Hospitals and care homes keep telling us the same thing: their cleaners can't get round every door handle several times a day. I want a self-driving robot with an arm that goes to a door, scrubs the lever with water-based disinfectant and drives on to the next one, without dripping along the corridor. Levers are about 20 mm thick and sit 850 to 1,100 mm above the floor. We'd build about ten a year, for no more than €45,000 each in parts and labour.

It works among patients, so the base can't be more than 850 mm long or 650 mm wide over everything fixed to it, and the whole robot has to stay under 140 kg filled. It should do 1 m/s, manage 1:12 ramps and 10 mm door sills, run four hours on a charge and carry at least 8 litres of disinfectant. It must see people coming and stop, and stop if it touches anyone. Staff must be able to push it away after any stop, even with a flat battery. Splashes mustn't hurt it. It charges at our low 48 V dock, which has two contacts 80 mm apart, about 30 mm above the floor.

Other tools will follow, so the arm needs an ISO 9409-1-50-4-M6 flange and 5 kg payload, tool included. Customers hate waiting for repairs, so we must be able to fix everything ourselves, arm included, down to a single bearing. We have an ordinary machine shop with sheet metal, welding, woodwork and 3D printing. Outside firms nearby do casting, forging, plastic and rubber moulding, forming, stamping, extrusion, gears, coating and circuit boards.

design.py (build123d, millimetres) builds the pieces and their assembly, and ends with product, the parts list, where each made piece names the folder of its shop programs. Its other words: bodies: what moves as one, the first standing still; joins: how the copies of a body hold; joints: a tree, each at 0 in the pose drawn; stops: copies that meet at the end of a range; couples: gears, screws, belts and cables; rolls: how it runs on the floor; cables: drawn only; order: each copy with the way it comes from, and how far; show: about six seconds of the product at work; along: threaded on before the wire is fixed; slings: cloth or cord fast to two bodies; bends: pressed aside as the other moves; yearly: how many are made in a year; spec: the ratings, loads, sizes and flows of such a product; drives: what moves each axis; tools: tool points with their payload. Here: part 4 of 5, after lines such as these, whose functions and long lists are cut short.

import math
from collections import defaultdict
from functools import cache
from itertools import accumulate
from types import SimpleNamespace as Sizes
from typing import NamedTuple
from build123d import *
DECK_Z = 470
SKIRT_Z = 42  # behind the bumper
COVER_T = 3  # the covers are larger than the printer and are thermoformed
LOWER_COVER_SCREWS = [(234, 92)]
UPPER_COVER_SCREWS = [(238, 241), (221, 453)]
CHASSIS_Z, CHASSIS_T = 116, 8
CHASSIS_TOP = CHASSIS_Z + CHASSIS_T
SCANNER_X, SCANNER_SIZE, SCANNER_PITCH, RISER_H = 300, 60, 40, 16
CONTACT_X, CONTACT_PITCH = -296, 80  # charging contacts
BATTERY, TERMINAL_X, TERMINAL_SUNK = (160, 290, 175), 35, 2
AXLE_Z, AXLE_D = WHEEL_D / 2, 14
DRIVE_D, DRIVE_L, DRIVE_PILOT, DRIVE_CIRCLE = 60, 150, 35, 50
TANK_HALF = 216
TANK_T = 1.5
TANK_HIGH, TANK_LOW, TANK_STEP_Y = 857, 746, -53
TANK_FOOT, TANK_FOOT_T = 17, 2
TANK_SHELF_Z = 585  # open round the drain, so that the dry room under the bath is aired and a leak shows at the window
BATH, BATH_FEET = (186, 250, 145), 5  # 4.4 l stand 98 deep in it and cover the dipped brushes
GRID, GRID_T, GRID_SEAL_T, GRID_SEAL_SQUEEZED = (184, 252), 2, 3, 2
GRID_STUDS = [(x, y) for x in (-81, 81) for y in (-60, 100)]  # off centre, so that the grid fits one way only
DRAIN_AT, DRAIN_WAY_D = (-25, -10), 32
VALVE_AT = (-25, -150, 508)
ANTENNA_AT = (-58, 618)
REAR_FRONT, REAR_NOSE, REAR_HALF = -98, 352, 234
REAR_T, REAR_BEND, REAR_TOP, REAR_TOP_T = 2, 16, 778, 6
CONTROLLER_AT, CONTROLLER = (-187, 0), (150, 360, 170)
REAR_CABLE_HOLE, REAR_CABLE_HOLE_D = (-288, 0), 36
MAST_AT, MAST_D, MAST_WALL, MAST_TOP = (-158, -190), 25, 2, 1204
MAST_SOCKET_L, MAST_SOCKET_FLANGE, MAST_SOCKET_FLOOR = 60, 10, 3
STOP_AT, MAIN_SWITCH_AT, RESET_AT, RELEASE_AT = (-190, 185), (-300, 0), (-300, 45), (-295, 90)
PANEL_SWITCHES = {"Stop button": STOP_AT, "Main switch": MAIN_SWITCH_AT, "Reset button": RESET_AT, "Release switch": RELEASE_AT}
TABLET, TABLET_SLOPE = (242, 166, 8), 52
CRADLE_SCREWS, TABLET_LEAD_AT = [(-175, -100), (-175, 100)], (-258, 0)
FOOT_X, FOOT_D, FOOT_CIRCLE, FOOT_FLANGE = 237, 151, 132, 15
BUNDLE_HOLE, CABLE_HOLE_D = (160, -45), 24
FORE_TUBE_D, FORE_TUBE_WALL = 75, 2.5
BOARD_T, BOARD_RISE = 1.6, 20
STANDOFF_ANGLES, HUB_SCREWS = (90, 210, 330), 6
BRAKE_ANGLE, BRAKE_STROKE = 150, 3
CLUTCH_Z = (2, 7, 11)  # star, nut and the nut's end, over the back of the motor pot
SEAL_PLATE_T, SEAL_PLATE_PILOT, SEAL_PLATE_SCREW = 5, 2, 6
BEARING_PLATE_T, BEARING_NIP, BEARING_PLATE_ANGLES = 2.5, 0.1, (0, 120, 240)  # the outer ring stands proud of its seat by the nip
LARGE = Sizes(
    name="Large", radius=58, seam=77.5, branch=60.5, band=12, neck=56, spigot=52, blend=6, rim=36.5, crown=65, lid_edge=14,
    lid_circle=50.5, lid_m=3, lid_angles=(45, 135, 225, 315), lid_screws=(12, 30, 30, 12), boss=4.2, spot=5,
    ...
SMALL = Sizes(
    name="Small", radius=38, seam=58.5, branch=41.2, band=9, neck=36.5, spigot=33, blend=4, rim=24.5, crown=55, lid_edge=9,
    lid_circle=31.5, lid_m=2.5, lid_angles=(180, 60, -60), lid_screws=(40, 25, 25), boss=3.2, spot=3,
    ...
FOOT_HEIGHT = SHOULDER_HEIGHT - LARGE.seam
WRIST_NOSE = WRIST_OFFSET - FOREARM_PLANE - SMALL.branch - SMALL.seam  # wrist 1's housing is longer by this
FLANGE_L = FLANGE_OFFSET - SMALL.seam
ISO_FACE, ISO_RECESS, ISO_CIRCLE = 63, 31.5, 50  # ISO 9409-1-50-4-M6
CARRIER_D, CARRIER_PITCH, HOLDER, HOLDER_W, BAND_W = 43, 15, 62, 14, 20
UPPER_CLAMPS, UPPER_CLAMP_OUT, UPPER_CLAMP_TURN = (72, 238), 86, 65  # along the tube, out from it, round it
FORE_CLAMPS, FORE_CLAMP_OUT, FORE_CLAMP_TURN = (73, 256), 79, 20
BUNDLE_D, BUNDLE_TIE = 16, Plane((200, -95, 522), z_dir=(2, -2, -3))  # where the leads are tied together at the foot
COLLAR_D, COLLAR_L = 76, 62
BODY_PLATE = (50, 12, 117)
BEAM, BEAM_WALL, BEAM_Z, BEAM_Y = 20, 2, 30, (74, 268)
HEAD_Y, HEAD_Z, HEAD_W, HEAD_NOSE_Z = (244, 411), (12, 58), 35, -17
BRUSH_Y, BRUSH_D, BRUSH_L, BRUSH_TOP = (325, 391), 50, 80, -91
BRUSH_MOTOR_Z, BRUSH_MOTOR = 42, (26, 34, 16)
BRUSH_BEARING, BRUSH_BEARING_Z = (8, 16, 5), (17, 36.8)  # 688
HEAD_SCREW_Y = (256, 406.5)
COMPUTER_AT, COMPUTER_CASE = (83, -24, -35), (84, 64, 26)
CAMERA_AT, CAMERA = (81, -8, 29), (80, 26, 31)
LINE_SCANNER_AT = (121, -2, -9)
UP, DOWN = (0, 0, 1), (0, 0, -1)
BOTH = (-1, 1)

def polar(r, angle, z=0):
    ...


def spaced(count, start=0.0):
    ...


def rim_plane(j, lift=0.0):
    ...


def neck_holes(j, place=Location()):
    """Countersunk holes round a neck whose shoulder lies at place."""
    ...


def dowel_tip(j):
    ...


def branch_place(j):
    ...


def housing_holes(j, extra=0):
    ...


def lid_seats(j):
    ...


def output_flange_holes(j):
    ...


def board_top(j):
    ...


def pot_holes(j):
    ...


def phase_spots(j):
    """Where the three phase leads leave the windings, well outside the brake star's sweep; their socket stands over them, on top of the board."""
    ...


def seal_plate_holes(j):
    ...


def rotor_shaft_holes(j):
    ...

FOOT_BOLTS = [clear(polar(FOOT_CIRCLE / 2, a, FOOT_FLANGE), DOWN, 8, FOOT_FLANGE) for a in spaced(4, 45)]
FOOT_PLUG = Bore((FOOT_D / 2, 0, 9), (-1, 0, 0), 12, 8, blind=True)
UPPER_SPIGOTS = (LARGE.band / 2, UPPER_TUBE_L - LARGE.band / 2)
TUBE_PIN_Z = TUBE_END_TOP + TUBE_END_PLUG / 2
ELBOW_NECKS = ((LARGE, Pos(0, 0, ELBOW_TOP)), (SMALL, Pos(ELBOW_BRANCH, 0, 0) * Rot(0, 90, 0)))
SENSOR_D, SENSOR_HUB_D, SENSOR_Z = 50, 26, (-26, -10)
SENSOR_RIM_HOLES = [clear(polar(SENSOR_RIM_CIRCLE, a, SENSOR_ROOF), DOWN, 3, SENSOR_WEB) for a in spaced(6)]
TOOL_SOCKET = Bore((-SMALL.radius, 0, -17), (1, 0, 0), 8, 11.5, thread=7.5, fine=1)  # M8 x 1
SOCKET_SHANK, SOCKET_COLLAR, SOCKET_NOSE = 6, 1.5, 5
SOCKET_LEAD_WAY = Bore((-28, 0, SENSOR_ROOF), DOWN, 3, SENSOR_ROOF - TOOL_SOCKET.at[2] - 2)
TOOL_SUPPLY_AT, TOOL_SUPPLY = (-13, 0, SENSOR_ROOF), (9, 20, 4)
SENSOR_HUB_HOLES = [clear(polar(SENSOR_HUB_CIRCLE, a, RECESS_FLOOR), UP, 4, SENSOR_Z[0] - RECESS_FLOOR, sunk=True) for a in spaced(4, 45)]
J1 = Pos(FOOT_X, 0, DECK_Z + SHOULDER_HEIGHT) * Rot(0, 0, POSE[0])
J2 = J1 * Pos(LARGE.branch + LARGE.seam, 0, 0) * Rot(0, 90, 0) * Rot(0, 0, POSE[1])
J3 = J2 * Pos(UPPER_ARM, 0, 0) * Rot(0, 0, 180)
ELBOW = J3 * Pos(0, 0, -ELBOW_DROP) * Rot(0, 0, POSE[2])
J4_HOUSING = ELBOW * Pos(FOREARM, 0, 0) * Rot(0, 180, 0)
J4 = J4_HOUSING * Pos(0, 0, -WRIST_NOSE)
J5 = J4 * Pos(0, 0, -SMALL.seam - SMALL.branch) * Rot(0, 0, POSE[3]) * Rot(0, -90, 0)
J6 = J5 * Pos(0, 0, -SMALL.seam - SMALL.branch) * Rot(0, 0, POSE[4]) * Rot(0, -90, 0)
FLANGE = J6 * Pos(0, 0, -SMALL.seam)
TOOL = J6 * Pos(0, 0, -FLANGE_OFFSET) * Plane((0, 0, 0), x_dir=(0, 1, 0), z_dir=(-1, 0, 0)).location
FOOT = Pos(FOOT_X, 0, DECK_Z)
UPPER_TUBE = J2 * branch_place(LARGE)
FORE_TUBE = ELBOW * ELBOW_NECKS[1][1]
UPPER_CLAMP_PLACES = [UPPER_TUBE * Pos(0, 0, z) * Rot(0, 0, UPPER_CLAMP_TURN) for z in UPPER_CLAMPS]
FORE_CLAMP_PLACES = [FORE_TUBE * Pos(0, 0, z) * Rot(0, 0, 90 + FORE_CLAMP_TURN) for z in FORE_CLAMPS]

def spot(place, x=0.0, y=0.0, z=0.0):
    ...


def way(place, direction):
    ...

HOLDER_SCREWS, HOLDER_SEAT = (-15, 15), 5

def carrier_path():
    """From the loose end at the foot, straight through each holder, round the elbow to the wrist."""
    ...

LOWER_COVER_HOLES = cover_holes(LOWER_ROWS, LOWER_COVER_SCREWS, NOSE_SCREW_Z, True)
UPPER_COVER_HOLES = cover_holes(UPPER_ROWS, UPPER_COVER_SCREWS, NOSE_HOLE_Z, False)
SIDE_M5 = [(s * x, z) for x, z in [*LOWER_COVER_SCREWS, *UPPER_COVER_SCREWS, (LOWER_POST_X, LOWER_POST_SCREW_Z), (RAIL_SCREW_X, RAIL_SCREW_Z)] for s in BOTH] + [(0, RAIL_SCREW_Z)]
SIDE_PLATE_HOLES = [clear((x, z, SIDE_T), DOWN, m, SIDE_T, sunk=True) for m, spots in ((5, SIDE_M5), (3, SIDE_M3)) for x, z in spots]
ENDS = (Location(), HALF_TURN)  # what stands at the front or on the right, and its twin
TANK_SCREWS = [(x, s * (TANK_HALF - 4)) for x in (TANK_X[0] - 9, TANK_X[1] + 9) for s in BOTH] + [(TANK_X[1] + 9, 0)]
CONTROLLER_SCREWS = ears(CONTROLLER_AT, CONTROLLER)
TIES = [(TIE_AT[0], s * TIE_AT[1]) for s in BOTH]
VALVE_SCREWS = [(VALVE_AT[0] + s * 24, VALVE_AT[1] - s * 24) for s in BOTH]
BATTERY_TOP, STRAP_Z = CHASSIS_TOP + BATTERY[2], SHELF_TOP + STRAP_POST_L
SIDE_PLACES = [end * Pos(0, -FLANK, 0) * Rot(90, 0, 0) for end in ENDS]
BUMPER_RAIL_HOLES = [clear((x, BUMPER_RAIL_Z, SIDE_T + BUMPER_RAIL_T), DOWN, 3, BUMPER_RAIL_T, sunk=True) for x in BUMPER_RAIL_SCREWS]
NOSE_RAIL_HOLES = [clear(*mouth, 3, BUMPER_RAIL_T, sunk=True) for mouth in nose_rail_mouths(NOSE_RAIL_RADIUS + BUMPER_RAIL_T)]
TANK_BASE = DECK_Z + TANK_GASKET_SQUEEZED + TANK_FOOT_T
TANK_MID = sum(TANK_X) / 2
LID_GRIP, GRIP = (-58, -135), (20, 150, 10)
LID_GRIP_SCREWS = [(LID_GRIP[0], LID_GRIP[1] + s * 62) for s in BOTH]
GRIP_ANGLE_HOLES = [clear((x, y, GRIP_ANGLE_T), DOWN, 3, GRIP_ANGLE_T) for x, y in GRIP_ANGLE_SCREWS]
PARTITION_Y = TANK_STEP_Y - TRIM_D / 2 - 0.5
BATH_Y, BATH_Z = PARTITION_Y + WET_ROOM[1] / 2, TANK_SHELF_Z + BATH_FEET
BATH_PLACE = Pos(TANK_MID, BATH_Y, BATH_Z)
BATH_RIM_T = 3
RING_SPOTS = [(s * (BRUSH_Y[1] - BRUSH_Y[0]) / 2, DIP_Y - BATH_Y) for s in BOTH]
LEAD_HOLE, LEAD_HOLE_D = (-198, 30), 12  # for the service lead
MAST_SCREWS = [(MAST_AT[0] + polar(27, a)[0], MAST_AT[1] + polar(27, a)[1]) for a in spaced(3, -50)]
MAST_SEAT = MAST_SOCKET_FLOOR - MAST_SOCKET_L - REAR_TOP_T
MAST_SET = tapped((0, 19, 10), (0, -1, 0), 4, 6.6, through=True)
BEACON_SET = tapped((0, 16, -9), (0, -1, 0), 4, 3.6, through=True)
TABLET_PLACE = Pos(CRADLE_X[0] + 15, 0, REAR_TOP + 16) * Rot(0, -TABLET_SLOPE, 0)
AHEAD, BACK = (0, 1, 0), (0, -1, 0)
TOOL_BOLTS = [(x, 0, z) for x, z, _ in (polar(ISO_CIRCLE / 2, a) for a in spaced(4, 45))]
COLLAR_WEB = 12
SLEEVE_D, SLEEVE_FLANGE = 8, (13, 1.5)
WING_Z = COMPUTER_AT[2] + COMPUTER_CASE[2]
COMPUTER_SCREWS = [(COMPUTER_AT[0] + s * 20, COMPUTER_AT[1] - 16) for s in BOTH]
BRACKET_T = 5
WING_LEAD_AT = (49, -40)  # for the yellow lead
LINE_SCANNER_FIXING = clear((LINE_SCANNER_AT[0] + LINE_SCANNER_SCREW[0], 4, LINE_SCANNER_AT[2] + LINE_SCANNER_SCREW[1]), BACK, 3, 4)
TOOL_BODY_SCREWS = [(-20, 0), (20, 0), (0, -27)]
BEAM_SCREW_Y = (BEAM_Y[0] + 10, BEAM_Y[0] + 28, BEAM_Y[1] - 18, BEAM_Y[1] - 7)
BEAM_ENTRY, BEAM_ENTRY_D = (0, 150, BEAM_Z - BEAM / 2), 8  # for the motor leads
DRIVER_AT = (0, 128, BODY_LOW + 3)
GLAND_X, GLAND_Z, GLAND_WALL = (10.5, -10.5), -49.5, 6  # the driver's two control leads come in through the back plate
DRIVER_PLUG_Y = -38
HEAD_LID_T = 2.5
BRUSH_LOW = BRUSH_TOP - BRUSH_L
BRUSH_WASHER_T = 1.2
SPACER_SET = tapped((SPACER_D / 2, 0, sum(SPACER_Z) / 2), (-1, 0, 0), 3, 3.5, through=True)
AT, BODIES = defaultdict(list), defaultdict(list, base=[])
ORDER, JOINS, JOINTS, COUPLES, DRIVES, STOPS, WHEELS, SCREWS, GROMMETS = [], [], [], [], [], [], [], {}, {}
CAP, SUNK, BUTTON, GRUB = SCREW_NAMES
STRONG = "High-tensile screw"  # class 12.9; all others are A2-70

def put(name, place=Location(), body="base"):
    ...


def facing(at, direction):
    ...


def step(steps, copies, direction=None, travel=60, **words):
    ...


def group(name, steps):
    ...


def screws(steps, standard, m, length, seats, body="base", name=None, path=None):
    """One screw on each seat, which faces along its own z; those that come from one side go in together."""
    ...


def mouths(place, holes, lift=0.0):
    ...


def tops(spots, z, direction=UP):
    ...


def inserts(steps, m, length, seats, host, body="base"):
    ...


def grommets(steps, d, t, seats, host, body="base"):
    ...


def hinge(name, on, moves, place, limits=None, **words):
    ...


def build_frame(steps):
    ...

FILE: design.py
def build_skin(steps):
    for name, end in zip(("front", "rear"), ENDS):
        for level, holes in (("Lower", LOWER_COVER_HOLES), ("Upper", UPPER_COVER_HOLES)):
            bonding = []
            shell = step(bonding, put(f"{level} cover", end))
            for hole in holes[:-1]:
                place = end * Plane(Vector(hole.at) + Vector(hole.along) * COVER_T, x_dir=(1, 0, 0), z_dir=hole.along).location
                JOINS.append([step(bonding, put("Nut plate", place), way(place, UP), 20), shell, "glue"])
            step(steps, group(f"{name} {level.lower()} cover", bonding), way(end, (1, 0, 0)), 200)
        screws(steps, SUNK, 4, 12, mouths(end, LOWER_COVER_HOLES[-1:]))
    rails, in_covers = [], 2 * len(LOWER_COVER_SCREWS + UPPER_COVER_SCREWS)
    for place in SIDE_PLACES:
        step(steps, put("Side plate", place), way(place, UP))
        screws(steps, SUNK, 5, 16, mouths(place, SIDE_PLATE_HOLES[:in_covers]))
        screws(steps, SUNK, 5, 12, mouths(place, SIDE_PLATE_HOLES[in_covers:len(SIDE_M5)]))
        screws(steps, SUNK, 3, 10, mouths(place, SIDE_PLATE_HOLES[len(SIDE_M5):]))
        rails.append(step(steps, put("Bumper rail", place), way(place, UP)))
        screws(steps, SUNK, 3, 8, mouths(place, BUMPER_RAIL_HOLES))
    for end in ENDS:
        nose_rail = step(steps, put("Nose rail", end), way(end, (1, 0, 0)))
        screws(steps, SUNK, 3, 16, mouths(end, NOSE_RAIL_HOLES))
        bumper = step(steps, put("Bumper", end), way(end, (1, 0, 0)), 400)  # slides along the flanks and clips on at the nose
        JOINS.extend([bumper, rail, "clamp"] for rail in [*rails, nose_rail])  # the rubber's groove grips the dovetail


def build_tank(steps):
    valve, handle = step(steps, [put("Drain valve", Pos(VALVE_AT)), put("Valve handle", Pos(VALVE_AT), "valve handle")], UP, 100)
    hinge("drain valve", "base", "valve handle", Pos(VALVE_AT), [0, 90], holds_by=[valve, handle])
    screws(steps, CAP, 4, 8, tops(VALVE_SCREWS, DECK_Z + 3))
    step(steps, put("Tank gasket", Pos(0, 0, DECK_Z)), UP, 110)
    casing = []  # TIG welded
    foot = step(casing, put("Tank foot", Pos(0, 0, TANK_BASE - TANK_FOOT_T)))
    back = step(casing, put("Tank back"), UP)
    shelf = step(casing, put("Tank shelf", Pos(0, 0, TANK_SHELF_Z - TANK_FOOT_T)), UP, 300)
    partition = step(casing, put("Tank partition", Pos(TANK_MID, PARTITION_Y, TANK_SHELF_Z) * Rot(90, 0, 0)), UP, 300)
    bath, rim_place = [], BATH_PLACE * Pos(0, 0, BATH[2])  # TIG welded
    trough = step(bath, put("Bath", BATH_PLACE))
    ends = [step(bath, put("Bath end", BATH_PLACE * Pos(0, s * BATH[1] / 2, 0) * Rot(0, 0, 90 + 90 * s) * Rot(90, 0, 0)), (0, s, 0)) for s in BOTH]
    fitting = step(bath, put("Drain fitting", Pos(*DRAIN_AT, BATH_Z)), DOWN)
    rim = step(bath, put("Bath rim", rim_place), UP)
    studs = step(bath, [put("Weld stud", rim_place * Pos(x, y, BATH_RIM_T)) for x, y in GRID_STUDS], UP, 20)
    JOINS.extend([[piece, trough, "weld"] for piece in (*ends, fitting)] + [[piece, rim, "weld"] for piece in (trough, *ends, *studs)])
    step(casing, group("bath", bath), UP, 320)  # leak-tested before it goes in
    front = step(casing, put("Tank front"), (1, -1, 0), 330)
    JOINS.extend([a, b, "weld"] for a, b in ((back, foot), (shelf, back), (partition, back), (partition, shelf), (front, foot), (front, back), (shelf, front), (partition, front),
                                             (rim, back), (rim, partition), (rim, front)))
    step(steps, group("tank casing", casing), UP, 330)
    screws(steps, CAP, 4, 16, tops(TANK_SCREWS, TANK_BASE))
    drain, outlet = (step(steps, put(name), in_place="threaded") for name in ("Drain hose", "Outlet hose"))
    trim = step(steps, put("Rim trim"), in_place="opened")
    stripper, grid_place = [], rim_place * Pos(0, 0, BATH_RIM_T + GRID_SEAL_SQUEEZED)
    grid = step(stripper, put("Stripping grid", grid_place))
    JOINS.extend([ring_, grid, "weld"] for ring_ in step(stripper, [put("Stripping ring", grid_place * Pos(at)) for at in RING_SPOTS], DOWN, 20))
    step(steps, put("Grid seal", rim_place * Pos(0, 0, BATH_RIM_T)), UP, 140)
    step(steps, group("grid", stripper), UP, 140)
    step(steps, [put("Knurled nut", grid_place * Pos(x, y, GRID_T)) for x, y in GRID_STUDS], UP, 20)
    canister = step(steps, put("Canister", Pos(TANK_MID, (PARTITION_Y - TANK_HALF) / 2, TANK_SHELF_Z)), UP, 280)
    antenna = step(steps, put("Antenna", Pos(ANTENNA_AT[0], -TANK_HALF, ANTENNA_AT[1])), BACK)
    cover, place = [], Pos(0, 0, TANK_HIGH)
    top = step(cover, put("Tank lid", place))
    step(cover, put("Lid grip", place * Pos(*LID_GRIP, TANK_T)), UP)
    screws(cover, BUTTON, 4, 10, tops(LID_GRIP_SCREWS, TANK_HIGH, DOWN))
    on_grip = place * Pos(*LID_GRIP, TANK_T + GRIP[2])
    step(cover, put("Grip angle", on_grip), UP)
    screws(cover, BUTTON, 3, 8, mouths(on_grip, GRIP_ANGLE_HOLES))
    edge = step(cover, put("Lid trim", place), in_place="opened")
    step(steps, group("tank lid", cover), UP)
    JOINS.extend([[drain, fitting, "press"], [drain, valve, "press"], [outlet, valve, "press"], [trim, front, "clamp"],
                  [canister, shelf, "rests"], [antenna, front, "glue"], [edge, top, "clamp"], [top, front, "rests"], [top, back, "rests"]])


def build_rear_housing(steps):
    step(steps, put("Arm controller", Pos(*CONTROLLER_AT, DECK_Z)), UP, 420)
    screws(steps, CAP, 4, 12, tops(CONTROLLER_SCREWS, DECK_Z + 2))
    housing, cradle, mast = [], [], Pos(*MAST_AT, REAR_TOP)
    wall = step(housing, put("Rear wall", Pos(0, 0, DECK_Z)))
    top = step(housing, put("Rear top", Pos(0, 0, REAR_TOP - REAR_TOP_T)), UP)
    JOINS.append([top, wall, "weld"])  # TIG
    grommets(housing, LEAD_HOLE_D, REAR_TOP_T, tops([TABLET_LEAD_AT], REAR_TOP), top)
    grommets(housing, LEAD_HOLE_D, REAR_T, [facing((REAR_FRONT, LEAD_HOLE[0], DECK_Z + LEAD_HOLE[1]), (1, 0, 0))], wall)
    stand = step(cradle, put("Cradle", Pos(0, 0, REAR_TOP)))
    inserts(cradle, 4, 8, tops(CRADLE_SCREWS, REAR_TOP, DOWN), stand)
    step(housing, group("cradle", cradle), UP)
    screws(housing, CAP, 4, 12, tops(CRADLE_SCREWS, REAR_TOP - REAR_TOP_T, DOWN))
    holder = step(housing, put("Mast socket", mast * Pos(0, 0, -REAR_TOP_T)), DOWN, 320)
    grommets(housing, LEAD_HOLE_D, MAST_SOCKET_FLOOR, tops([MAST_AT], REAR_TOP + MAST_SEAT - MAST_SOCKET_FLOOR, DOWN), holder)
    step(housing, put("Mast foot", mast), UP, 130)
    screws(housing, SUNK, 4, 20, tops(MAST_SCREWS, REAR_TOP + 4.6))
    for name, at in PANEL_SWITCHES.items():
        step(housing, put(name, Pos(*at, REAR_TOP)), UP, 130)
        step(housing, put("Contact block", Pos(*at, REAR_TOP)), DOWN, 320)
    step(housing, put("Mast", mast * Pos(0, 0, MAST_SEAT)), UP, 200)
    screws(housing, GRUB, 4, 6, mouths(mast, [MAST_SET], -0.5))
    beacon = Pos(*MAST_AT, MAST_TOP)
    step(housing, put("Beacon base", beacon), UP)
    screws(housing, GRUB, 4, 3, mouths(beacon, [BEACON_SET], -0.5))
    step(housing, put("Beacon dome", beacon), UP)
    step(steps, group("rear housing", housing), UP, 420)
    screws(steps, SUNK, 5, 16, tops(TIES, REAR_TOP))
    JOINS.append([step(steps, put("Tablet", TABLET_PLACE), way(TABLET_PLACE, (1, 0, 0)), 200), stand, "rests"])


CLOSING = []  # what is done to the joints once the arm stands


def spigot_dowel(steps, j, middle, host, body):
    place = middle * facing((dowel_tip(j), 0, 0), (-1, 0, 0))
    JOINS.append([step(steps, put(f"{j.name} spigot dowel", place, body), way(place, DOWN), 15), host, "press"])


def build_joint(n, j, place, out_place, link, out_link, housing=None, housing_place=None):
    """A joint as it is built on the bench: drive, housing, output flange, and the bus lead through its tube. Its lid goes on in the arm."""
    rotor_body, up, down = f"rotor {n}", way(place, UP), way(place, DOWN)
    steps, pot_steps, rotor_steps, plate_steps, shaft_steps, board_steps = [], [], [], [], [], []

    def part(name, body=link, at=place):
        return put(f"{j.name} {name}", at, body)

    case, output, wave = step(rotor_steps, [part("reducer case"), part("reducer output", out_link, out_place), part("reducer input", rotor_body)])
    partition = step(plate_steps, part("seal plate"))
    JOINS.append([step(plate_steps, part("hub seal", at=place * Pos(0, 0, j.body_end)), down, 20), partition, "press"])
    step(rotor_steps, group(f"seal plate {n}", plate_steps), up, 30)
    screws(rotor_steps, CAP, j.hub_m, SEAL_PLATE_SCREW, mouths(place, seal_plate_holes(j).screws, -j.hub_m - 0.2), link)
    shaft = step(shaft_steps, part("rotor shaft", rotor_body))
    JOINS.append([step(shaft_steps, part("tube seal", rotor_body, place * Pos(0, 0, j.hub_end)), down, 20), shaft, "press"])
    step(rotor_steps, group(f"rotor shaft {n}", shaft_steps), up)
    screws(rotor_steps, CAP, j.hub_m, 25, mouths(place, rotor_shaft_holes(j)), rotor_body, STRONG)
    magnets = step(rotor_steps, part("motor rotor", rotor_body), up, 70)
    pot = step(pot_steps, part("motor pot"))
    seat = place * Pos(0, 0, j.end_wall)
    outer, inner = step(pot_steps, [part("bearing outer ring", at=seat), part("bearing inner ring", rotor_body, seat)], down, 80)
    step(pot_steps, part("bearing plate", at=seat * Pos(0, 0, -BEARING_PLATE_T)), down, 80)
    screws(pot_steps, SUNK, 3, j.back - j.end_wall + 2, mouths(place, pot_holes(j).plate), link)
    windings = step(pot_steps, part("motor stator"), down, 80)  # its leads go ahead through the window, with their plug on
    step(steps, group(f"reducer {n}", rotor_steps))
    step(steps, group(f"motor pot {n}", pot_steps), up, 100)
    step(steps, part("thrust ring", rotor_body), up, 30)
    step(steps, part("brake star", rotor_body, place * Pos(0, 0, j.back + CLUTCH_Z[0])), up, 30)
    step(steps, part("clutch spring", rotor_body), up, 30)
    step(steps, part("clutch nut", rotor_body), up, 30)
    speed_ring = step(steps, part("motor encoder", rotor_body), up, 30)
    posts = [place * Pos(polar(j.standoff_circle, a, j.back)) * Rot(0, 0, a) for a in STANDOFF_ANGLES]
    step(steps, [put("Standoff", p, link) for p in posts], up, 30)
    brake = place * Pos(polar(j.star + 2.5, BRAKE_ANGLE, j.back))
    solenoid, pin = step(steps, [put("Brake solenoid", brake, link), put("Brake pin", brake, f"brake {n}")], up, 30)
    board = step(board_steps, part("drive board", at=place * Pos(0, 0, j.back + BOARD_RISE)))
    motor_seat = place * Pos(0, -j.lead_circle, board_top(j))
    bus_seats = [place * Pos(s * j.plug_circle, 0, board_top(j)) * Rot(0, 0, 90 * s) for s in BOTH]
    sockets = [step(board_steps, part("motor socket", at=motor_seat), up, 20), *step(board_steps, [part("bus socket", at=seat) for seat in bus_seats], up, 20)]
    JOINS.extend([socket_, board, "solder"] for socket_ in sockets)
    JOINS.append([step(board_steps, part("tube bush"), up, 20), board, "glue"])
    step(steps, put(housing or f"{j.name} housing", housing_place or place, link), up, 140)
    screws(steps, CAP, j.m, j.bolt, mouths(place, housing_holes(j).drive, j.pot_flange + j.flange_t), link, STRONG)
    step(steps, group(f"board {n}", board_steps), up, 50)  # the motor's leads lie against the housing's wall meanwhile
    screws(steps, BUTTON, 3, 6, [p * Pos(0, 0, BOARD_RISE + BOARD_T) for p in posts], link)
    JOINS.append([step(steps, part("motor plug", at=motor_seat), up, 30), sockets[0], "press"])  # on the stator's leads, which loop over the board's edge
    seal = step(steps, part("V-ring"), down, 30)
    flange_steps = []
    flange = step(flange_steps, part("output flange", out_link, out_place))
    tube = step(flange_steps, part("cable tube", out_link, out_place), up, 30)
    spigot_dowel(flange_steps, j, out_place * Pos(0, 0, j.band / 2 - j.seam), flange, out_link)
    step(steps, group(f"output {n}", flange_steps), down, 140)
    screws(steps, CAP, j.m, j.out_bolt, mouths(out_place, output_flange_holes(j).screws, -j.m - 0.2), out_link, STRONG)
    angle_ring = step(steps, part("output encoder", out_link, out_place), up, 40)
    JOINS.append([step(steps, part("bus plug", at=bus_seats[0]), up, 30), sockets[1], "press"])
    JOINS.append([step(CLOSING, part("bus plug", at=bus_seats[1]), up, 30), sockets[2], "press"])  # the next joint's lead, drawn in through the branch
    lid_at = housing_place or place
    step(CLOSING, part("lid gasket", at=lid_at * rim_plane(j).location), up, 80)
    step(CLOSING, part("lid", at=lid_at), up, 80)
    for at, length in zip(lid_seats(j), j.lid_screws):
        screws(CLOSING, CAP, j.lid_m, length, [lid_at * Pos(at)], link, path=[list(up * 50)])
    JOINS.extend([[magnets, shaft, "glue"], [windings, pot, "glue"], [outer, pot, "press"], [inner, shaft, "press"], [speed_ring, shaft, "glue"],
                  [solenoid, board, "solder"], [tube, flange, "press"], [angle_ring, tube, "clamp"], [seal, case, "press"]])  # the V-ring is stretched on
    # The current holds the pin up against the solenoid's own spring, which drops it when the power fails
    JOINTS.append({"name": f"brake {n}", "type": "slide", "on": link, "moves": f"brake {n}", "at": list(brake.position), "axis": list(up), "range": [-BRAKE_STROKE, 0], "holds_by": [solenoid, pin]})
    STOPS.extend([{"joint": f"brake {n}", "at": -BRAKE_STROKE, "between": [pin, pot]}, {"joint": f"brake {n}", "at": 0, "between": [pin, solenoid]}])
    name, inward = f"joint {n}", n < 3  # the first two housings ride on their own outputs
    hinge(name, *((out_link, link) if inward else (link, out_link)), place, JOINT_RANGES[n - 1])
    hinge(rotor_body, link, rotor_body, place)
    COUPLES.append({"follows": rotor_body, "drive": name, "ratio": 100 if inward else -100, "between": [wave, output], "unit": True})
    DRIVES.append({"joint": name, "by": [windings, magnets], "rated": 67 if j is LARGE else 7.8, "peak": 157 if j is LARGE else 28, "speed": 180, "brake": True})
    return group(name, steps)


# On this base the planner uses less of them, to spare tank, deck and outer leads: with the upper arm upright, about 80 each way of joint 1
JOINT_RANGES = [[-360, 360], [-360, 360], [-83, 237], [-360, 360], [-360, 360], [-360, 360]]

def build_arm(steps):
    foot = step(steps, put("Arm foot", FOOT), UP, 100)
    screws(steps, CAP, 8, 30, mouths(FOOT, FOOT_BOLTS))
    JOINS.append([step(steps, put("Foot plug", FOOT * facing(FOOT_PLUG.at, FOOT_PLUG.along)), (1, 0, 0), 20), foot, "press"])
    foot_neck, big, small = FOOT * Pos(0, 0, FOOT_HEIGHT), branch_place(LARGE), branch_place(SMALL)
    elbow_neck, wrist_neck = ELBOW * ELBOW_NECKS[0][1], J4_HOUSING * small

    def output_in(neck, j):
        return neck * Pos(0, 0, j.seam)

    def mount(copy, j, neck, owner, body, sign=1):
        """Pushes spigot and neck together, screws them all round and stretches the band over the screws."""
        step(steps, copy, way(neck, UP) * sign, 40)
        screws(steps, SUNK, j.m, j.radial, mouths(Location(), neck_holes(j, neck)), body)
        JOINS.append([step(steps, put(f"{j.name} seam band", neck, body), in_place="opened"), owner, "press"])  # held by its stretch

    mount(build_joint(1, LARGE, J1, output_in(foot_neck, LARGE), "shoulder", "base"), LARGE, foot_neck, foot, "base")
    mount(build_joint(2, LARGE, J2, output_in(J1 * big, LARGE), "upper arm", "shoulder"), LARGE, J1 * big, "Large housing-1", "shoulder")
    pinned = []
    tube = step(pinned, put("Upper arm tube", UPPER_TUBE, "upper arm"))
    for z in UPPER_SPIGOTS:
        spigot_dowel(pinned, LARGE, UPPER_TUBE * Pos(0, 0, z), tube, "upper arm")
    mount(group("upper tube", pinned), LARGE, UPPER_TUBE, "Large housing-2", "upper arm")
    mount(build_joint(3, LARGE, J3, output_in(elbow_neck, LARGE), "upper arm", "forearm"), LARGE, J3 * big, "Large housing-3", "upper arm", -1)
    elbow = put("Elbow", ELBOW, "forearm")
    mount(elbow, LARGE, elbow_neck, elbow, "forearm", -1)
    forearm = []
    fore_tube = step(forearm, put("Forearm tube", FORE_TUBE, "forearm"))
    for neck in (FORE_TUBE, wrist_neck):
        end = step(forearm, put("Tube end", neck, "forearm"), way(neck, DOWN), 40)
        pin = step(forearm, put("Tube dowel", neck * facing((0, -FORE_TUBE_D / 2, TUBE_PIN_Z), (0, 1, 0)), "forearm"), way(neck, (0, -1, 0)), 15)
        JOINS.extend([[end, fore_tube, "glue"], [pin, end, "press"]])  # the dowel goes in while the glue is wet, and sets axes 3 and 4 parallel
        spigot_dowel(forearm, SMALL, neck * Pos(0, 0, SMALL.band / 2), end, "forearm")
    mount(group("forearm", forearm), SMALL, FORE_TUBE, elbow, "forearm")
    mount(build_joint(4, SMALL, J4, output_in(J5 * small, SMALL), "forearm", "wrist 1", "Long housing", J4_HOUSING), SMALL, wrist_neck, "Long housing-1", "forearm", -1)
    mount(build_joint(5, SMALL, J5, output_in(J6 * small, SMALL), "wrist 1", "wrist 2"), SMALL, J5 * small, "Small housing-1", "wrist 1", -1)
    mount(build_joint(6, SMALL, J6, J6, "wrist 2", "tool"), SMALL, J6 * small, "Small housing-2", "wrist 2", -1)
    sensing, sensed, outward = [], [], way(FLANGE, DOWN)
    flange = step(sensed, put("Tool flange", FLANGE, "tool"))
    JOINS.append([step(sensed, put("Flange dowel", FLANGE * Pos(ISO_CIRCLE / 2, 0, -FLANGE_L - 6), "tool"), outward, 20), flange, "press"])
    sensor = step(sensed, put("Force sensor", FLANGE, "tool"), -outward, 20)
    screws(sensed, SUNK, 4, 16, mouths(FLANGE, SENSOR_HUB_HOLES), "tool")
    JOINS.append([step(sensed, put("Sensor seal", FLANGE, "tool"), -outward, 30), flange, "glue"])
    shell = step(sensing, put("Sensor housing", FLANGE, "tool"))
    for name in ("Tool socket", "Socket cap"):
        step(sensing, put(name, FLANGE * facing(TOOL_SOCKET.at, TOOL_SOCKET.along), "tool"), way(FLANGE, (-1, 0, 0)), 20)
    step(sensing, group("sensor and flange", sensed), outward, 40)
    screws(sensing, CAP, 3, 12, mouths(FLANGE, SENSOR_RIM_HOLES), "tool", STRONG)
    JOINS.append([step(sensing, put("Tool supply", FLANGE * Pos(TOOL_SUPPLY_AT), "tool"), -outward, 30), shell, "glue"])
    JOINS.append([step(sensing, put("Small bus plug", FLANGE * Pos(0, 0, SENSOR_Z[1]), "tool"), -outward, 30), sensor, "press"])
    mount(group("tool flange", sensing), SMALL, FLANGE, shell, "tool", -1)
    steps.extend(CLOSING)
    holders = []
    for name, places, out, host, body in (("Upper clamp", UPPER_CLAMP_PLACES, UPPER_CLAMP_OUT, tube, "upper arm"), ("Forearm clamp", FORE_CLAMP_PLACES, FORE_CLAMP_OUT, fore_tube, "forearm")):
        for place in places:
            saddle = step(steps, put(f"{name} saddle", place, body), way(place, (1, 0, 0)))
            band = step(steps, put(f"{name} band", place, body), in_place="threaded")
            holders.append(step(steps, put("End holder" if place is FORE_CLAMP_PLACES[-1] else "Ring holder", place * Pos(out, 0, 0), body), way(place, (1, 0, 0))))
            screws(steps, CAP, 4, 10, [place * facing((out - HOLDER / 2 + HOLDER_SEAT, y, 0), (1, 0, 0)) for y in HOLDER_SCREWS], body)
            JOINS.extend([[band, host, "clamp"], [band, saddle, "clamp"]])
    carrier = step(steps, put("Cable carrier", body="upper arm"), in_place="threaded")  # laid along the arm and clipped into its holders
    JOINS.extend([carrier, holder, "clamp"] for holder in holders)
    step(steps, put("Cable tie", BUNDLE_TIE.location), in_place="tied")


def build_tool(steps):
    def at(x, y, z, direction=UP):
        return TOOL * facing((x, y, z), direction)

    def beam_screws(into, spots):
        screws(into, BUTTON, 3, 35, [at(-HEAD_W / 2, y, BEAM_Z, (-1, 0, 0)) for y in spots], "tool")

    sensors, body, head = [], [], []
    bracket = step(sensors, put("Sensor bracket", TOOL, "tool"))
    inserts(sensors, 4, 8, [at(x, COLLAR_L, z, AHEAD) for x, z in TOOL_BODY_SCREWS], bracket, "tool")
    step(sensors, put("Camera", TOOL * Pos(CAMERA_AT), "tool"), UP)
    screws(sensors, CAP, 4, 10, [at(CAMERA_AT[0] - 6, CAMERA_AT[1] - 6, CAMERA_AT[2] - BRACKET_T, DOWN)], "tool")
    step(sensors, put("Tool computer", TOOL * Pos(COMPUTER_AT), "tool"), DOWN)
    screws(sensors, CAP, 3, 10, [at(x, y, WING_Z + BRACKET_T) for x, y in COMPUTER_SCREWS], "tool")
    step(sensors, put("Line scanner", TOOL * Pos(LINE_SCANNER_AT), "tool"), BACK)
    screws(sensors, CAP, 3, 8, mouths(TOOL, [LINE_SCANNER_FIXING]), "tool")
    step(steps, group("sensor head", sensors), AHEAD, 80)
    step(steps, [put("Bolt sleeve", at(x, COLLAR_WEB, z, AHEAD), "tool") for x, _, z in TOOL_BOLTS], AHEAD, 70)
    screws(steps, CAP, 6, 20, [at(x, COLLAR_WEB + SLEEVE_FLANGE[1], z, AHEAD) for x, _, z in TOOL_BOLTS], "tool")
    blue = step(body, put("Tool body", TOOL, "tool"))
    inserts(body, 3, 5, [at(HEAD_W / 2, y, BEAM_Z, (1, 0, 0)) for y in BEAM_SCREW_Y[:2]], blue, "tool")
    step(body, [put("Cable gland", TOOL * Plane((x, COLLAR_L, GLAND_Z), (1, 0, 0), BACK).location, "tool") for x in GLAND_X], BACK, 20)
    step(body, [put("Gland nut", TOOL * Plane((x, COLLAR_L + GLAND_WALL, GLAND_Z), (1, 0, 0), AHEAD).location, "tool") for x in GLAND_X],
         path=[list(way(TOOL, move)) for move in ((0, 60, 0), (0, 0, 120))])
    JOINS.append([step(body, put("Brush driver", TOOL * Pos(DRIVER_AT), "tool"), UP, 26), blue, "glue"])
    step(steps, group("tool body", body), AHEAD)
    screws(steps, CAP, 4, 20, [at(x, COLLAR_L + BODY_PLATE[1], z, AHEAD) for x, z in TOOL_BODY_SCREWS], "tool")
    white = step(head, put("Brush head", TOOL, "tool"))
    inserts(head, 3, 5, [at(HEAD_W / 2, y, BEAM_Z, (1, 0, 0)) for y in BEAM_SCREW_Y[2:]] + [at(0, y, HEAD_Z[1]) for y in HEAD_SCREW_Y], white, "tool")
    for k, (y, nose) in enumerate(zip(BRUSH_Y, (HEAD_NOSE_Z, HEAD_Z[0])), 1):
        place, spin, spindle = TOOL * Pos(0, y, 0), f"brush {k}", []
        shaft = step(spindle, put("Brush shaft", place, spin))
        for z in BRUSH_BEARING_Z:
            outer, inner = step(spindle, [put("Brush bearing outer ring", place * Pos(0, 0, z), "tool"), put("Brush bearing inner ring", place * Pos(0, 0, z), spin)], UP, 40)
            JOINS.extend([[inner, shaft, "press"], [outer, white, "press"]])  # a push fit on the h6 bar, with retaining compound
            if z == BRUSH_BEARING_Z[0]:
                step(spindle, put("Brush spacer", place, spin), UP, 40)
                screws(spindle, GRUB, 3, 3, mouths(place, [SPACER_SET]), spin)
        motor, motor_shaft = step(spindle, [put("Brush motor", place * Pos(0, 0, BRUSH_MOTOR_Z), "tool"), put("Brush motor shaft", place, spin)], UP, 30)
        step(head, group(f"spindle {k}", spindle), UP, 240)
        seal = step(head, put("Lip seal", place * Pos(0, 0, nose), "tool"), DOWN, 200)
        collar = step(head, put("Drip collar", place * Pos(0, 0, nose - 20), spin), DOWN, 200)
        step(head, put("Brush", place, spin), DOWN, 100)
        step(head, put("Brush washer", place * Pos(0, 0, BRUSH_LOW - BRUSH_WASHER_T), spin), DOWN, 20)
        step(head, put("Lock nut", at(0, y, BRUSH_LOW - BRUSH_WASHER_T, DOWN), spin), DOWN, 20)
        JOINS.extend([[seal, white, "press"], [collar, shaft, "press"]])  # the collar is stretched on
        hinge(spin, "tool", spin, place)
        DRIVES.append({"joint": spin, "by": [motor, motor_shaft], "rated": 0.15, "peak": 0.4, "speed": 1200, "brake": False})
    step(head, put("Head lid", TOOL * Pos(0, 0, HEAD_Z[1]), "tool"), UP)
    screws(head, BUTTON, 3, 8, [at(0, y, HEAD_Z[1] + HEAD_LID_T) for y in HEAD_SCREW_Y], "tool")
    beam = step(head, put("Tool beam", TOOL, "tool"), BACK)
    grommets(head, BEAM_ENTRY_D, BEAM_WALL, [at(*BEAM_ENTRY, DOWN)], beam, "tool")
    beam_screws(head, BEAM_SCREW_Y[2:])
    step(steps, group("brush head", head), AHEAD, 120)
    beam_screws(steps, BEAM_SCREW_Y[:2])
    JOINS.extend([beam, host, "glue"] for host in (white, blue))  # epoxy fills both sockets while a jig holds the brushes square to the flange; the cross screws pin them


MAIN = []
for build in (build_frame, build_rear_housing, build_tank, build_arm, build_tool, build_skin):
    build(MAIN)


def copies(name, piece):
    return [place * piece for place in AT[name]]


# Supply rails
#   48 V, 40 A peak: battery -> main fuse -> two contactors in series -> wheel controller (2 x 12 A) and arm controller (12 A). The main switch wakes the battery's own switch.
#     At the reset button the first contactor closes, the precharge unit across the second fills the controllers' capacitors, and then the second closes.
#   Charging, 48 V, 20 A: contacts -> fused relay -> ideal diode -> battery. The dock's own voltage pulls the relay in and wakes a battery that has cut off;
#     the diode keeps the battery off the coil, so the bare contacts are dead elsewhere. The computer only reads the relay's second contact.
#   24 V, 10 A: converter, behind the main fuse and ahead of the contactors -> fuse block -> safety controller with scanners and beacon (2 A), network switch (2 A), brush relay (3 A),
#     computer (5 A), logic of the wheel controller with its encoders and brakes (2 A), logic of the arm controller (2 A), standby pack (1 A).
#   Brake release, 24 V, 1 A: standby pack -> release switch -> release relay, which changes both wheel brakes over from the wheel controller to the pack.
#     So the robot can be pushed after any stop or fault and with a flat battery. The switch's second pole makes the safety controller hold the drives off meanwhile.
#   Brushes, 24 V: brush relay -> twisted pair -> brush driver, which drives both brush motors. The grey lead brings it the computer's commands, the blue one the safety controller's enable;
#     the yellow one takes the motors' current to the tool computer.
#   PoE, 48 V: network switch -> red network lead -> tool computer and line scanner. Computer, arm controller, safety controller and both scanners take five more ports.
#   The tablet charges from the computer's USB. Grey, blue and 24 V leads have several cores: supply, return and signals.
#   Arm bus, 48 V and RS-485, as plus, minus and a twisted pair: arm controller -> drive boards 1 to 6 in a chain -> force sensor and tool supply.
#   Tool socket, 24 V, 0.6 A: from the tool supply, which limits the current. Its six signal pins are spare
# Each drive board drives its own motor (three phases, 15 A or 3 A at peak) and brake solenoid, and reads the motor's code disc optically and the output's ring by a Hall chip.
#   The solenoid gets the full 48 V for 0.2 s, and is then held by pulses of 40% duty, which keeps it cool.
# The wheel controller drives both wheel motors and their brakes, and reads their encoders.
# The stop button, the reset button, the release switch, both bumpers and both scanners end at the safety controller, whose two channels reach both controllers' stop inputs.
#   A scanner's field gives a protective stop: wheels and arm ramp down under power and are watched at standstill, the brush relay drops, and the contactors stay in.
#     The robot goes on by itself 2 s after the field is clear.
#   The stop button or a bumper starts the same ramps. At standstill, or after 1 s at the latest, the brakes drop, safe torque off follows, and each channel opens
#     its contactor and reads its mirror contact back. Both controllers stay awake on their 24 V; only the reset button brings the power back.
CABLES = []
BLACK, RED, BLUE, GREY, WHITE = "black rubber", "#c8202c plastic", "#1583d6 plastic", "#8d93a6 plastic", "white plastic"


def on(body, *points, place=Location()):
    return [(body, spot(place, *p)) for p in points]


def cable(d, finish, points, radius=0.0):
    """A smooth run through the points, or with a radius straights between them and an arc at each corner."""
    legs = [(b - a).normalized() for (_, a), (_, b) in zip(points, points[1:])]
    run = [(*points[0], legs[0])]
    for (body, corner), before, after in zip(points[1:], legs, legs[1:]):
        cut = radius * math.tan(math.radians(before.get_angle(after) / 2))
        run += [(body, corner - before * cut, before), (body, corner + after * cut, after)] if cut > 1 else [(body, corner, (before + after).normalized())]
    run.append((*points[-1], legs[-1]))
    run = run[:1] + [point for last, point in zip(run, run[1:]) if (point[1] - last[1]).length > 0.1]
    CABLES.append({"d": d, "finish": finish, "through": [[body, [round(c, 1) for c in p], [round(c, 3) for c in w]] for body, p, w in run]})


def bend_radius(j):
    return 3.2 * j.core


def out_of_plug(j, side, lane, to):
    """One core of a bus lead, from a plug on the board up and over to a distance from the axis."""
    x, y, z = side * j.plug_circle, lane * 1.5 * j.core, board_top(j) + j.bus_plug[3]
    return [(x, y, z), (x, y, z + bend_radius(j)), (to, y, z + bend_radius(j))]


def through_tube(j, place, link, out_link, lane):
    """Down the cable tube, to the output flange."""
    over = out_of_plug(j, -1, lane, 0)
    return on(link, *over, (0, over[0][1], 0), place=place) + on(out_link, (0, over[0][1], j.out_face), place=place)


def through_branch(j, place, link, lane, shift=0.0):
    """From the mouth of the branch up past motor pot and board, to the other plug. The plug too passes this way."""
    gap = (j.pot + j.radius - j.wall) / 2
    over = out_of_plug(j, 1, lane, gap)
    return on(link, (j.branch, over[0][1], shift), (gap, over[0][1], shift), *over[::-1], place=place)


def phase_lead(j, x, y):
    """From the windings through the pot's window, round the board's edge and down into the plug."""
    r, plug = bend_radius(j), board_top(j) + j.motor_plug[3]
    return [(x, y, j.stack_z + j.stack + j.winding), (x, y, j.back + r + 2), (x, y - 2 * r, j.back + r + 2), (x, y - 2 * r, plug + r), (x, y, plug + r), (x, y, plug)]


def along_carrier(offset):
    path, points = carrier_path(), []
    for k in range(27):
        at, ahead = path.position_at(k / 26), path.tangent_at(k / 26)
        across = Vector(1, 0.3, -0.2).cross(ahead).normalized()
        points.append(("upper arm" if k < 17 else "forearm", at + across * offset[0] + ahead.cross(across) * offset[1]))
    return points


def to_driver(x):
    """Up behind the wrist, through a gland and into the brush driver's plug."""
    return [(x, -25, -130), (x, -6, -85), (x, 10, GLAND_Z - 8), (x, 32, GLAND_Z), (x, COLLAR_L - 16, GLAND_Z), (x, COLLAR_L, GLAND_Z), (x, DRIVER_AT[1] + DRIVER_PLUG_Y, GLAND_Z)]


LANES = [(y, z) for z in (345, 360, 375, 390, 405) for y in (165, 177, 189, 201)]  # along the left rail, out of the battery's way
REAR_LANES = [(REAR_CABLE_HOLE[0] + x, REAR_CABLE_HOLE[1] + y) for r, count in ((11, 9), (3.5, 3)) for x, y, _ in (polar(r, a) for a in spaced(count))]


def lay_cables():
    lanes, rear_lanes = iter(LANES), iter(REAR_LANES)

    def base(d, finish, *points):
        cable(d, finish, on("base", *points))

    def forward():
        y, z = next(lanes)
        return [(-140, y - 35, z), (-95, y, z), (95, y, z), (140, y - 35, z)]

    def up_the_back():
        x, y = next(rear_lanes)
        return [(x + 35, y + 20, 405), (x, y, 445), (x, y, 490)]

    def into_controller(y, z):
        back = CONTROLLER_AT[0] - CONTROLLER[0] / 2
        return [*up_the_back(), (back - 22, y, z - 35), (back, y, z)]

    def down_the_back(at, z):
        return [(*at, z), (*at, REAR_TOP - 60), (*at, REAR_TOP - 85), (0.8 * at[0] - 59, 0.85 * at[1], REAR_TOP - 112), (-295, at[1] / 4, 630), *up_the_back()[::-1]]

    top, plus, minus = BATTERY_TOP, (TERMINAL_X, 0, BATTERY_TOP - TERMINAL_SUNK), (-TERMINAL_X, 0, BATTERY_TOP - TERMINAL_SUNK)
    base(7, RED, plus, (60, 0, top + 38), (150, 0, 335), (195, 0, 280), (195, 0, 247))
    base(7, RED, (195, 12, 247), (193, 12, 290), (162, 14, 325), (133, 11, 303), (130, 10, 283))
    base(7, RED, (130, -10, 283), (140, -16, 330), (190, 20, 352), (230, 50, 325), (235, 55, 283))
    base(7, RED, (255, 55, 283), (250, 35, 335), (200, -45, 340), (154, -72, 300), (150, -75, 258))
    base(7, BLACK, minus, (-10, -25, top + 38), (120, -90, 340), (170, -100, 295), (170, -100, 258))
    base(6, RED, (255, 75, 283), (245, 85, 340), *forward()[::-1], *into_controller(0, 570))
    base(6, BLACK, minus, (-60, 0, top + 42), (-160, 10, 380), *into_controller(14, 570))
    for x, y in ((235, 55), (255, 75)):  # precharge
        base(3, RED, (x, y + 6, 283), (x + 8, y + 4, 305), (290, y, 300), (297, y, 253))
    for x, y, z in ((235, 78, 283), (312, 65, 253), (232, 160, 293), (190, -125, 258)):  # second contactor, precharge, brush relay and safe torque off
        base(3, GREY, (198, 112 + y / 8, 298), (200, 110 + y / 8, 322), (x - 4, y + 4, 326), (x, y, 305), (x, y, z))
    base(4, GREY, (165, 70, 298), (160, 85, 335), *forward()[::-1], *into_controller(28, 590))
    base(5, BLUE, (-305, 5, 253), (-298, 10, 330), *into_controller(20, 615))
    base(5, RED, (195, -12, 247), (202, -20, 288), (240, -30, 297), (255, -30, 263))
    base(5, BLACK, (190, -75, 258), (200, -70, 290), (245, -60, 292), (255, -60, 263))
    base(5, BLACK, (280, -80, 263), (272, -92, 298), (245, -128, 292), (240, -140, 253))
    base(5, BLACK, (224, -140, 253), (222, -120, 320), (205, 30, 362), (187, 84, 335), (185, 90, 298))
    base(4, BLACK, (240, -158, 253), (238, -135, 330), (232, 0, 375), (232, 125, 340), (232, 140, 293))
    base(5, BLACK, (224, -158, 253), (220, -135, 340), (200, 20, 378), *forward()[::-1], (-160, 60, 330), (-160, 55, 288))
    base(4, BLACK, (224, -176, 253), (218, -150, 350), (195, 20, 392), *forward()[::-1], (-270, -10, 335), (-295, -30, 295), (-295, -30, 253))
    base(4, GREY, (150, 60, 298), (146, 40, 325), (142, 15, 315), (142, 12, 283))
    base(5, BLUE, (-255, 35, 275), (-282, 35, 278), (-297, 35, 253))
    base(5, BLUE, (-295, 50, 253), (-270, 80, 335), *forward(), (150, 120, 335), (150, 115, 298))
    base(5, BLUE, (-180, -70, 288), (-170, -40, 350), *forward(), (150, -60, 350), (135, -125, 310), (135, -130, 258))
    for colour, y, rest in ((RED, 4, [(-80, 154, 288), (-104, 125, 290), (-106, 40, 290), (-108, 12, 258)]), (BLACK, -4, [(-50, 150, 318), (-40, 40, top + 26), (-TERMINAL_X, 6, minus[2])])):
        base(5, colour, (CONTACT_X + 15, y, 80), (-268, y, 92), (-264, y, CHASSIS_Z + 4), (-240, y, 150), (-130, 60 + y, 150), (-92, 150 + y, 165), (-52 - 2 * y, 162, 220), (-56 - 2 * y, 160, 270), *rest)
    base(5, RED, (-108, -12, 258), (-109, -16, 280), (-110, -38, 294), (-111, -59, 278), (-111, -63, 253))
    base(5, RED, (-111, -87, 253), (-110, -80, 295), (-95, -42, 328), (0, -20, top + 30), (TERMINAL_X, -6, plus[2]))
    base(3, BLACK, (-101, 0, 258), (-98, 2, 310), (-60, 8, top + 28), (-TERMINAL_X, -6, minus[2]))  # the charge relay's coil lies between the dock's plus and this
    base(3, GREY, (-116, 0, 258), (-120, 0, 300), (-140, 0, 312), (-150, 0, 288))
    for s, end in zip((1, -1), ENDS):
        cable(7, BLACK, on("right swing arm" if s > 0 else "left swing arm", (DRIVE_D / 2 - 1, -35, AXLE_Z), place=end) + on("base", (90, -32, 78), (125, -30, CHASSIS_Z + 4), (118, -80, 155), (80, -162, 172), (35, -162, 215), place=end)
              + on("base", *([(50, -162, 242), (85, -162, 258), (104, -160, 296), (134, -150, 314), (154, -145, 286), (152, -145, 258)] if s > 0
                             else [(-10, 162, 300), (95, 158, 325), (150, 90, 335), (170, -60, 335), (175, -130, 300), (175, -135, 258)])))
        for d, start, y in ((5, [(SCANNER_X - SCANNER_SIZE / 2, 15, 160), (200, 30, 160)], 155), (3, [(344.5, -70, SKIRT_Z - 3), (318, -70, SKIRT_Z - 3), (250, -55, 60), (145, -27, 82), (127, -24, CHASSIS_Z), (127, -22, CHASSIS_TOP + 10), (130, 45 * s, 158)], 167)):
            cable(d, GREY, on("base", *start, place=end) + on("base", (120 * s, 90, 160), (85 * s, y, 165), (74 * s, y, 220), (70 * s, y, 290), (100, y + 10 * s, 330), (135, 135, 330), (150 + 15 * s, y * 0.8, 298)))
        cable(5, BLUE, on("base", (SCANNER_X - SCANNER_SIZE / 2, -15, 160), (200, 0, 160), place=end)  # the scans
              + on("base", (115 * s, 105, 168), (65 * s, 160, 178), (15 * s, 160, 225), (10 * s, 162, 295), (-40, 185 + 6 * s, 330), (-200, 140 + 6 * s, 332), (-290, 76 + 6 * s, 300), (-295, 72 + 6 * s, 253)))
    for at, z, y in ((STOP_AT, REAR_TOP - 48, 125), (MAST_AT, MAST_TOP + 6, 100)):
        base(4, GREY, *down_the_back(at, z), *forward(), (175, y, 335), (178, y, 298))
    base(4, GREY, *down_the_back(MAIN_SWITCH_AT, REAR_TOP - 48), (-90, 40, 350), (-60, 40, 330), (-60, 40, top))
    base(3, BLACK, tuple(spot(TABLET_PLACE, z=TABLET[2] / 2)), (-260, 0, REAR_TOP + 9), *down_the_back(TABLET_LEAD_AT, REAR_TOP), (-235, 0, 340), (-235, 0, 288))
    base(6, WHITE, (-104, -240, 472), (-92, -229, 486), (-85, -213, 496), (-94, -200, 500), (-106, -197, 500), (-120, -190, 502), (-128, -180, 504))  # service lead
    base(4, BLACK, (-37, -226, 726), (-32, -230, 700), (-8, -232, 660), (55, -232, 606), (133, -226, 571), (138, -136, 537), (144, -62, 515), (*BUNDLE_HOLE, 475), (*BUNDLE_HOLE, 432), (150, 0, 390),
         *forward()[::-1], (-200, 75, 335), (-200, 70, 288))
    big, small = LARGE, SMALL
    # A bus lead is three loose cores, which bend tightly and twist freely. Each is crimped into its joint's tube on the bench, and plugged into the next joint.
    to_controller = [(FOOT_X, 0, 420), (210, 40, 395), *forward()[::-1], *into_controller(-20, 590)]
    base(4, BLACK, (240, -176, 253), (236, -160, 355), (205, 20, 405), *forward()[::-1], *into_controller(-34, 570))  # logic supplies
    base(4, BLACK, (232, -167, 253), (226, -168, 285), (205, -166, 294), (196, -164, 280), (195, -163, 258))
    base(4, GREY, *down_the_back(RESET_AT, REAR_TOP - 48), *forward(), (188, 112, 335), (190, 112, 298))
    base(4, GREY, *down_the_back(RELEASE_AT, REAR_TOP - 48), *forward(), (135, -40, 385), (106, -105, 320), (105, -116, 258))  # brake release
    base(4, BLACK, (232, -149, 253), (228, -130, 360), (190, 20, 415), *forward()[::-1], (-170, -60, 380), (-170, -145, 320), (-170, -150, 268))
    base(4, BLACK, (-210, -150, 268), (-208, -140, 325), (-185, -40, 395), *forward(), (128, -40, 398), (97, -105, 325), (95, -116, 258))
    base(3, GREY, (100, -124, 258), (104, -112, 330), (122, 20, 345), (128, 75, 325), (128, 80, 298))
    for y, (x, end) in ((-132, (124, -118)), (-139, (146, -138)), (-146, (168, -128))):  # from the brake outputs, and to the brake cores in each motor's plug
        base(3, GREY, (104, y, 258), (106, y, 280), ((104 + x) / 2, (y + end) / 2, 292), (x - 2, end, 280), (x, end, 258))
    for lane, colour in ((-1, RED), (0, GREY), (1, BLACK)):
        for j, points in (
                (big, through_tube(big, J1, "shoulder", "base", lane) + on("base", *to_controller, place=Pos(0, lane * big.core))),
                (big, through_tube(big, J2, "upper arm", "shoulder", lane) + through_branch(big, J1, "shoulder", lane)),
                (big, through_branch(big, J2, "upper arm", lane)[::-1] + through_branch(big, J3, "upper arm", -lane)),
                (small, through_tube(big, J3, "upper arm", "forearm", lane) + on("forearm", (5, 2 * lane, 0), place=ELBOW) + through_branch(small, J4, "forearm", lane, WRIST_NOSE)),
                (small, through_tube(small, J4, "forearm", "wrist 1", lane) + through_branch(small, J5, "wrist 1", lane)),
                (small, through_tube(small, J5, "wrist 1", "wrist 2", lane) + through_branch(small, J6, "wrist 2", lane)),
                (small, through_tube(small, J6, "wrist 2", "tool", lane) + on("tool", (2 * lane, 0, SENSOR_Z[1] + small.bus_plug[3]), place=FLANGE))):
            cable(j.core, colour, points, bend_radius(j))
    (x, _, z), (width, length, _), down_at = TOOL_SUPPLY_AT, TOOL_SUPPLY, SOCKET_LEAD_WAY.at[0]
    for side, colour in zip(BOTH, (RED, BLACK)):  # from the sensor's plug to the tool supply, and from there to the socket
        cable(1, colour, on("tool", (-small.bus_plug[0] / 2, side, z + 2), (x + width / 2, side, z + 2), place=FLANGE))
        cable(1, colour, on("tool", (x - width / 2, side * length / 3, z + 3), (-24, side * 4.5, z + 3.5), (down_at, side * 0.6, z - 0.5), (down_at, side * 0.6, TOOL_SOCKET.at[2] + 3.5),
                            (SOCKET_SHANK - small.radius, side * 0.6, TOOL_SOCKET.at[2]), place=FLANGE))
    for j, place, link in ((big, J1, "shoulder"), (big, J2, "upper arm"), (big, J3, "upper arm"), (small, J4, "forearm"), (small, J5, "wrist 1"), (small, J6, "wrist 2")):
        for at in phase_spots(j):
            cable(j.core, RED, on(link, *phase_lead(j, *at), place=place), bend_radius(j))
    leads = (  # size, colour, source, place in the tie and in the carrier, loop at the foot, loop at the wrist, and way on the tool
        (7, RED, (-300, 20, 253), (-3, -2), (-5, -7), [(180, -38, 625), (177, -62, 588), (235, -115, 506)], [(356, 285, 1127), (398, 290, 1081), (442, 305, 1068), (494, 345, 1088)],
         [(148, -57, -102), (158, -45, -45), (152, -43, -22), (139, -42.5, -19.5)]),
        (6, BLUE, (180, 140, 298), (3.5, -1.5), (6, 6), [(168, -42, 600), (176, -70, 560), (239, -117, 514)], [(358, 295, 1145), (396, 300, 1086), (406, 320, 1033), (412, 345, 1014), (408, 385, 1050)],
         to_driver(GLAND_X[0])),
        (6, GREY, (-220, 40, 288), (0, 4), (-6, 6), [(172, -30, 615), (182, -66, 572), (242, -115, 520)], [(352, 298, 1138), (388, 303, 1082), (398, 322, 1035), (403, 345, 1016), (396, 385, 1050)],
         to_driver(GLAND_X[1])),
        (3.5, BLACK, (-220, -20, 288), (5, 3.5), (6, -7), [(158, -40, 630), (160, -72, 585), (236, -118, 511)], [(362, 292, 1152), (408, 296, 1092), (437, 305, 1072), (462, 345, 1112)],
         [(87, -72, -46), (76, -62, 6), (58, -36, 34), (58, -21, 38)]),
        (3.5, RED, (232, 180, 293), (-5, 3), (0, -12), [(186, -50, 600), (184, -72, 560), (240, -115, 522)], [(353, 285, 1097), (410, 295, 1085), (447, 340, 1109)],
         [(68, -37, -91), (58, 30, -60), (40, 85, -24), (12, 102, -28), (8, 103, -37)]))
    for k, (d, colour, source, tied, offset, foot, wrist, tool) in enumerate(leads):
        x, y, _ = polar(7, 72 * k)
        rise = [source, (source[0], source[1], 335), *(forward() if source[0] < 0 else []), (BUNDLE_HOLE[0] + 2 * x, 10 + y, 375), (BUNDLE_HOLE[0] + x, BUNDLE_HOLE[1] + y, 412), (BUNDLE_HOLE[0] + x, BUNDLE_HOLE[1] + y, 440), (BUNDLE_HOLE[0] + x, BUNDLE_HOLE[1] + y, 475), (148, -22 + y, 560)]
        cable(d, colour, on("base", *rise, *foot[:2], BUNDLE_TIE.from_local_coords(tied), foot[2]) + along_carrier(offset) + on("forearm", *wrist[:2]) + on("wrist 1", *wrist[2:]) + on("tool", *tool, place=TOOL))
    for x, end in zip((-1.2, 1.2), ([(0, 272, 33), (1, 282, BRUSH_MOTOR_Z)], [(4, 272, 33), (13, 288, 37), (13, 310, 37), (13, 340, 37), (8, 352, 37.5), (5, 357, BRUSH_MOTOR_Z)])):
        for colour, shift in ((RED, 0.5), (BLACK, -0.5)):
            cable(1.2, colour, on("tool", (x, 145, -45), (x, 150, 10), (x, 150, 22), (x, 158, BEAM_Z + 4), (x, 200, BEAM_Z + 4.5), (x, 262, BEAM_Z + 4.5), *end, place=TOOL * Pos(0, -2 * shift, 2 * shift)))
    through_collar = [(25, 5, 43), (27, 30, 44), (25.2, 39, 34.5), (19.2, 40, 25.6), (7.5, 40, 10), (2, 46, 2), (0, COLLAR_L, 0), (0, COLLAR_L + BODY_PLATE[1], 0), (-3, 94, -10), (-8, 103, -37)]
    cable(2, "yellow plastic", on("tool", (*WING_LEAD_AT, WING_Z), (*WING_LEAD_AT, WING_Z + BRACKET_T), (*WING_LEAD_AT, WING_Z + 16), (37, -33, 34), (26, -20, 45), *through_collar, place=TOOL))
    cable(2, WHITE, on("tool", (114, -14, 11), (104, -28, 12), (108, -52, 0), (108, -52, WING_Z), place=TOOL))


lay_cables()
ALUMINIUM, SHEET, STAINLESS = "aluminium 6061-T6", "aluminium 5052-H32", "stainless steel 304"
ARM_GREY, LID_BLUE, COVER_GREY, REAR_GREY = "#77787b paint", "#a5d2ea plastic", "#4d545b plastic", "#7f8088 paint"
PIECES = {}


def made(material, finish, *names):
    PIECES.update({name: {"folder": name.lower().replace(" ", "_"), "material": material, "finish": finish} for name in names})


def bought(what, finish, material, grams, threads=None, **words):
    """grams: for each piece of the unit."""
    PIECES.update({name: {"bought": what, "finish": finish, "material": material, "grams": g, **({"threads": threads[name]} if name in (threads or {}) else {}), **words} for name, g in grams.items()})


def thread(male, d, pitch, start, end):
    return [{"male": male, "d": d, "pitch": pitch, "from": [0, 0, start], "to": [0, 0, end]}]


def both_sizes(name):
    return f"Large {name}", f"Small {name}"


made("mild steel S235", "black paint", "Chassis", "Swing arm", "Castor pad")
made("structural steel S355", "black paint", "Pivot pin")
made(ALUMINIUM, "aluminium", "Lower post", "Upper post", "End post", "Rail", "Deck frame", "Scanner riser", "Pivot block", "Nose block", "Battery stop", "Battery strap", "Bumper bow", "Bow post", "Grip angle", "Tie post", "Mast", "Mast socket", "Brush spacer", "Arm foot", "Upper arm tube", "Forearm tube", "Tube end",
     "Sensor housing", "Tool flange", "Tool beam", "Deck", *both_sizes("output flange"), *both_sizes("motor pot"), *both_sizes("seal plate"))
made("aluminium 7075-T6", "aluminium", *both_sizes("rotor shaft"))
made(ALUMINIUM, "#8a8078 anodised aluminium", "Side plate")
made(ALUMINIUM, "black paint", "Shelf")
made(SHEET, "#2b2e32 paint", "Slot floor")

made(SHEET, REAR_GREY, "Rear wall", "Rear top")
made(STAINLESS, "stainless steel", "Tank front", "Tank back", "Tank foot", "Tank shelf", "Tank partition", "Tank lid", *both_sizes("brake star"), *both_sizes("bearing plate"), *both_sizes("cable tube"))
made("stainless steel 316", "stainless steel", "Bath", "Bath end", "Bath rim", "Stripping grid", "Stripping ring", "Brush shaft")
made("phosphor bronze", "bronze", *both_sizes("thrust ring"))
made("acetal (POM)", "white plastic", "Lid grip")
made("phenolic laminate", "#7a4a24 plastic", *both_sizes("tube bush"))
made("aluminium A356", ARM_GREY, "Large housing", "Small housing", "Long housing", "Elbow")  # heat treated to T6 before machining
made("ABS", COVER_GREY, "Lower cover", "Upper cover")
made("PA12", "#7f8088 plastic", "Cradle")
made("PA12", LID_BLUE, *both_sizes("lid"))
made("PA12", "black plastic", "Sensor bracket")
made("PA12", "#1e3c9c plastic", "Tool body")
made("PA12", "white plastic", "Brush head", "Head lid")
made("rubber EPDM", BLACK, "Tank gasket", *both_sizes("lid gasket"))
made("foam", BLACK, "Grid seal")  # closed-cell EPDM
made("FR4", "green", *both_sizes("drive board"))
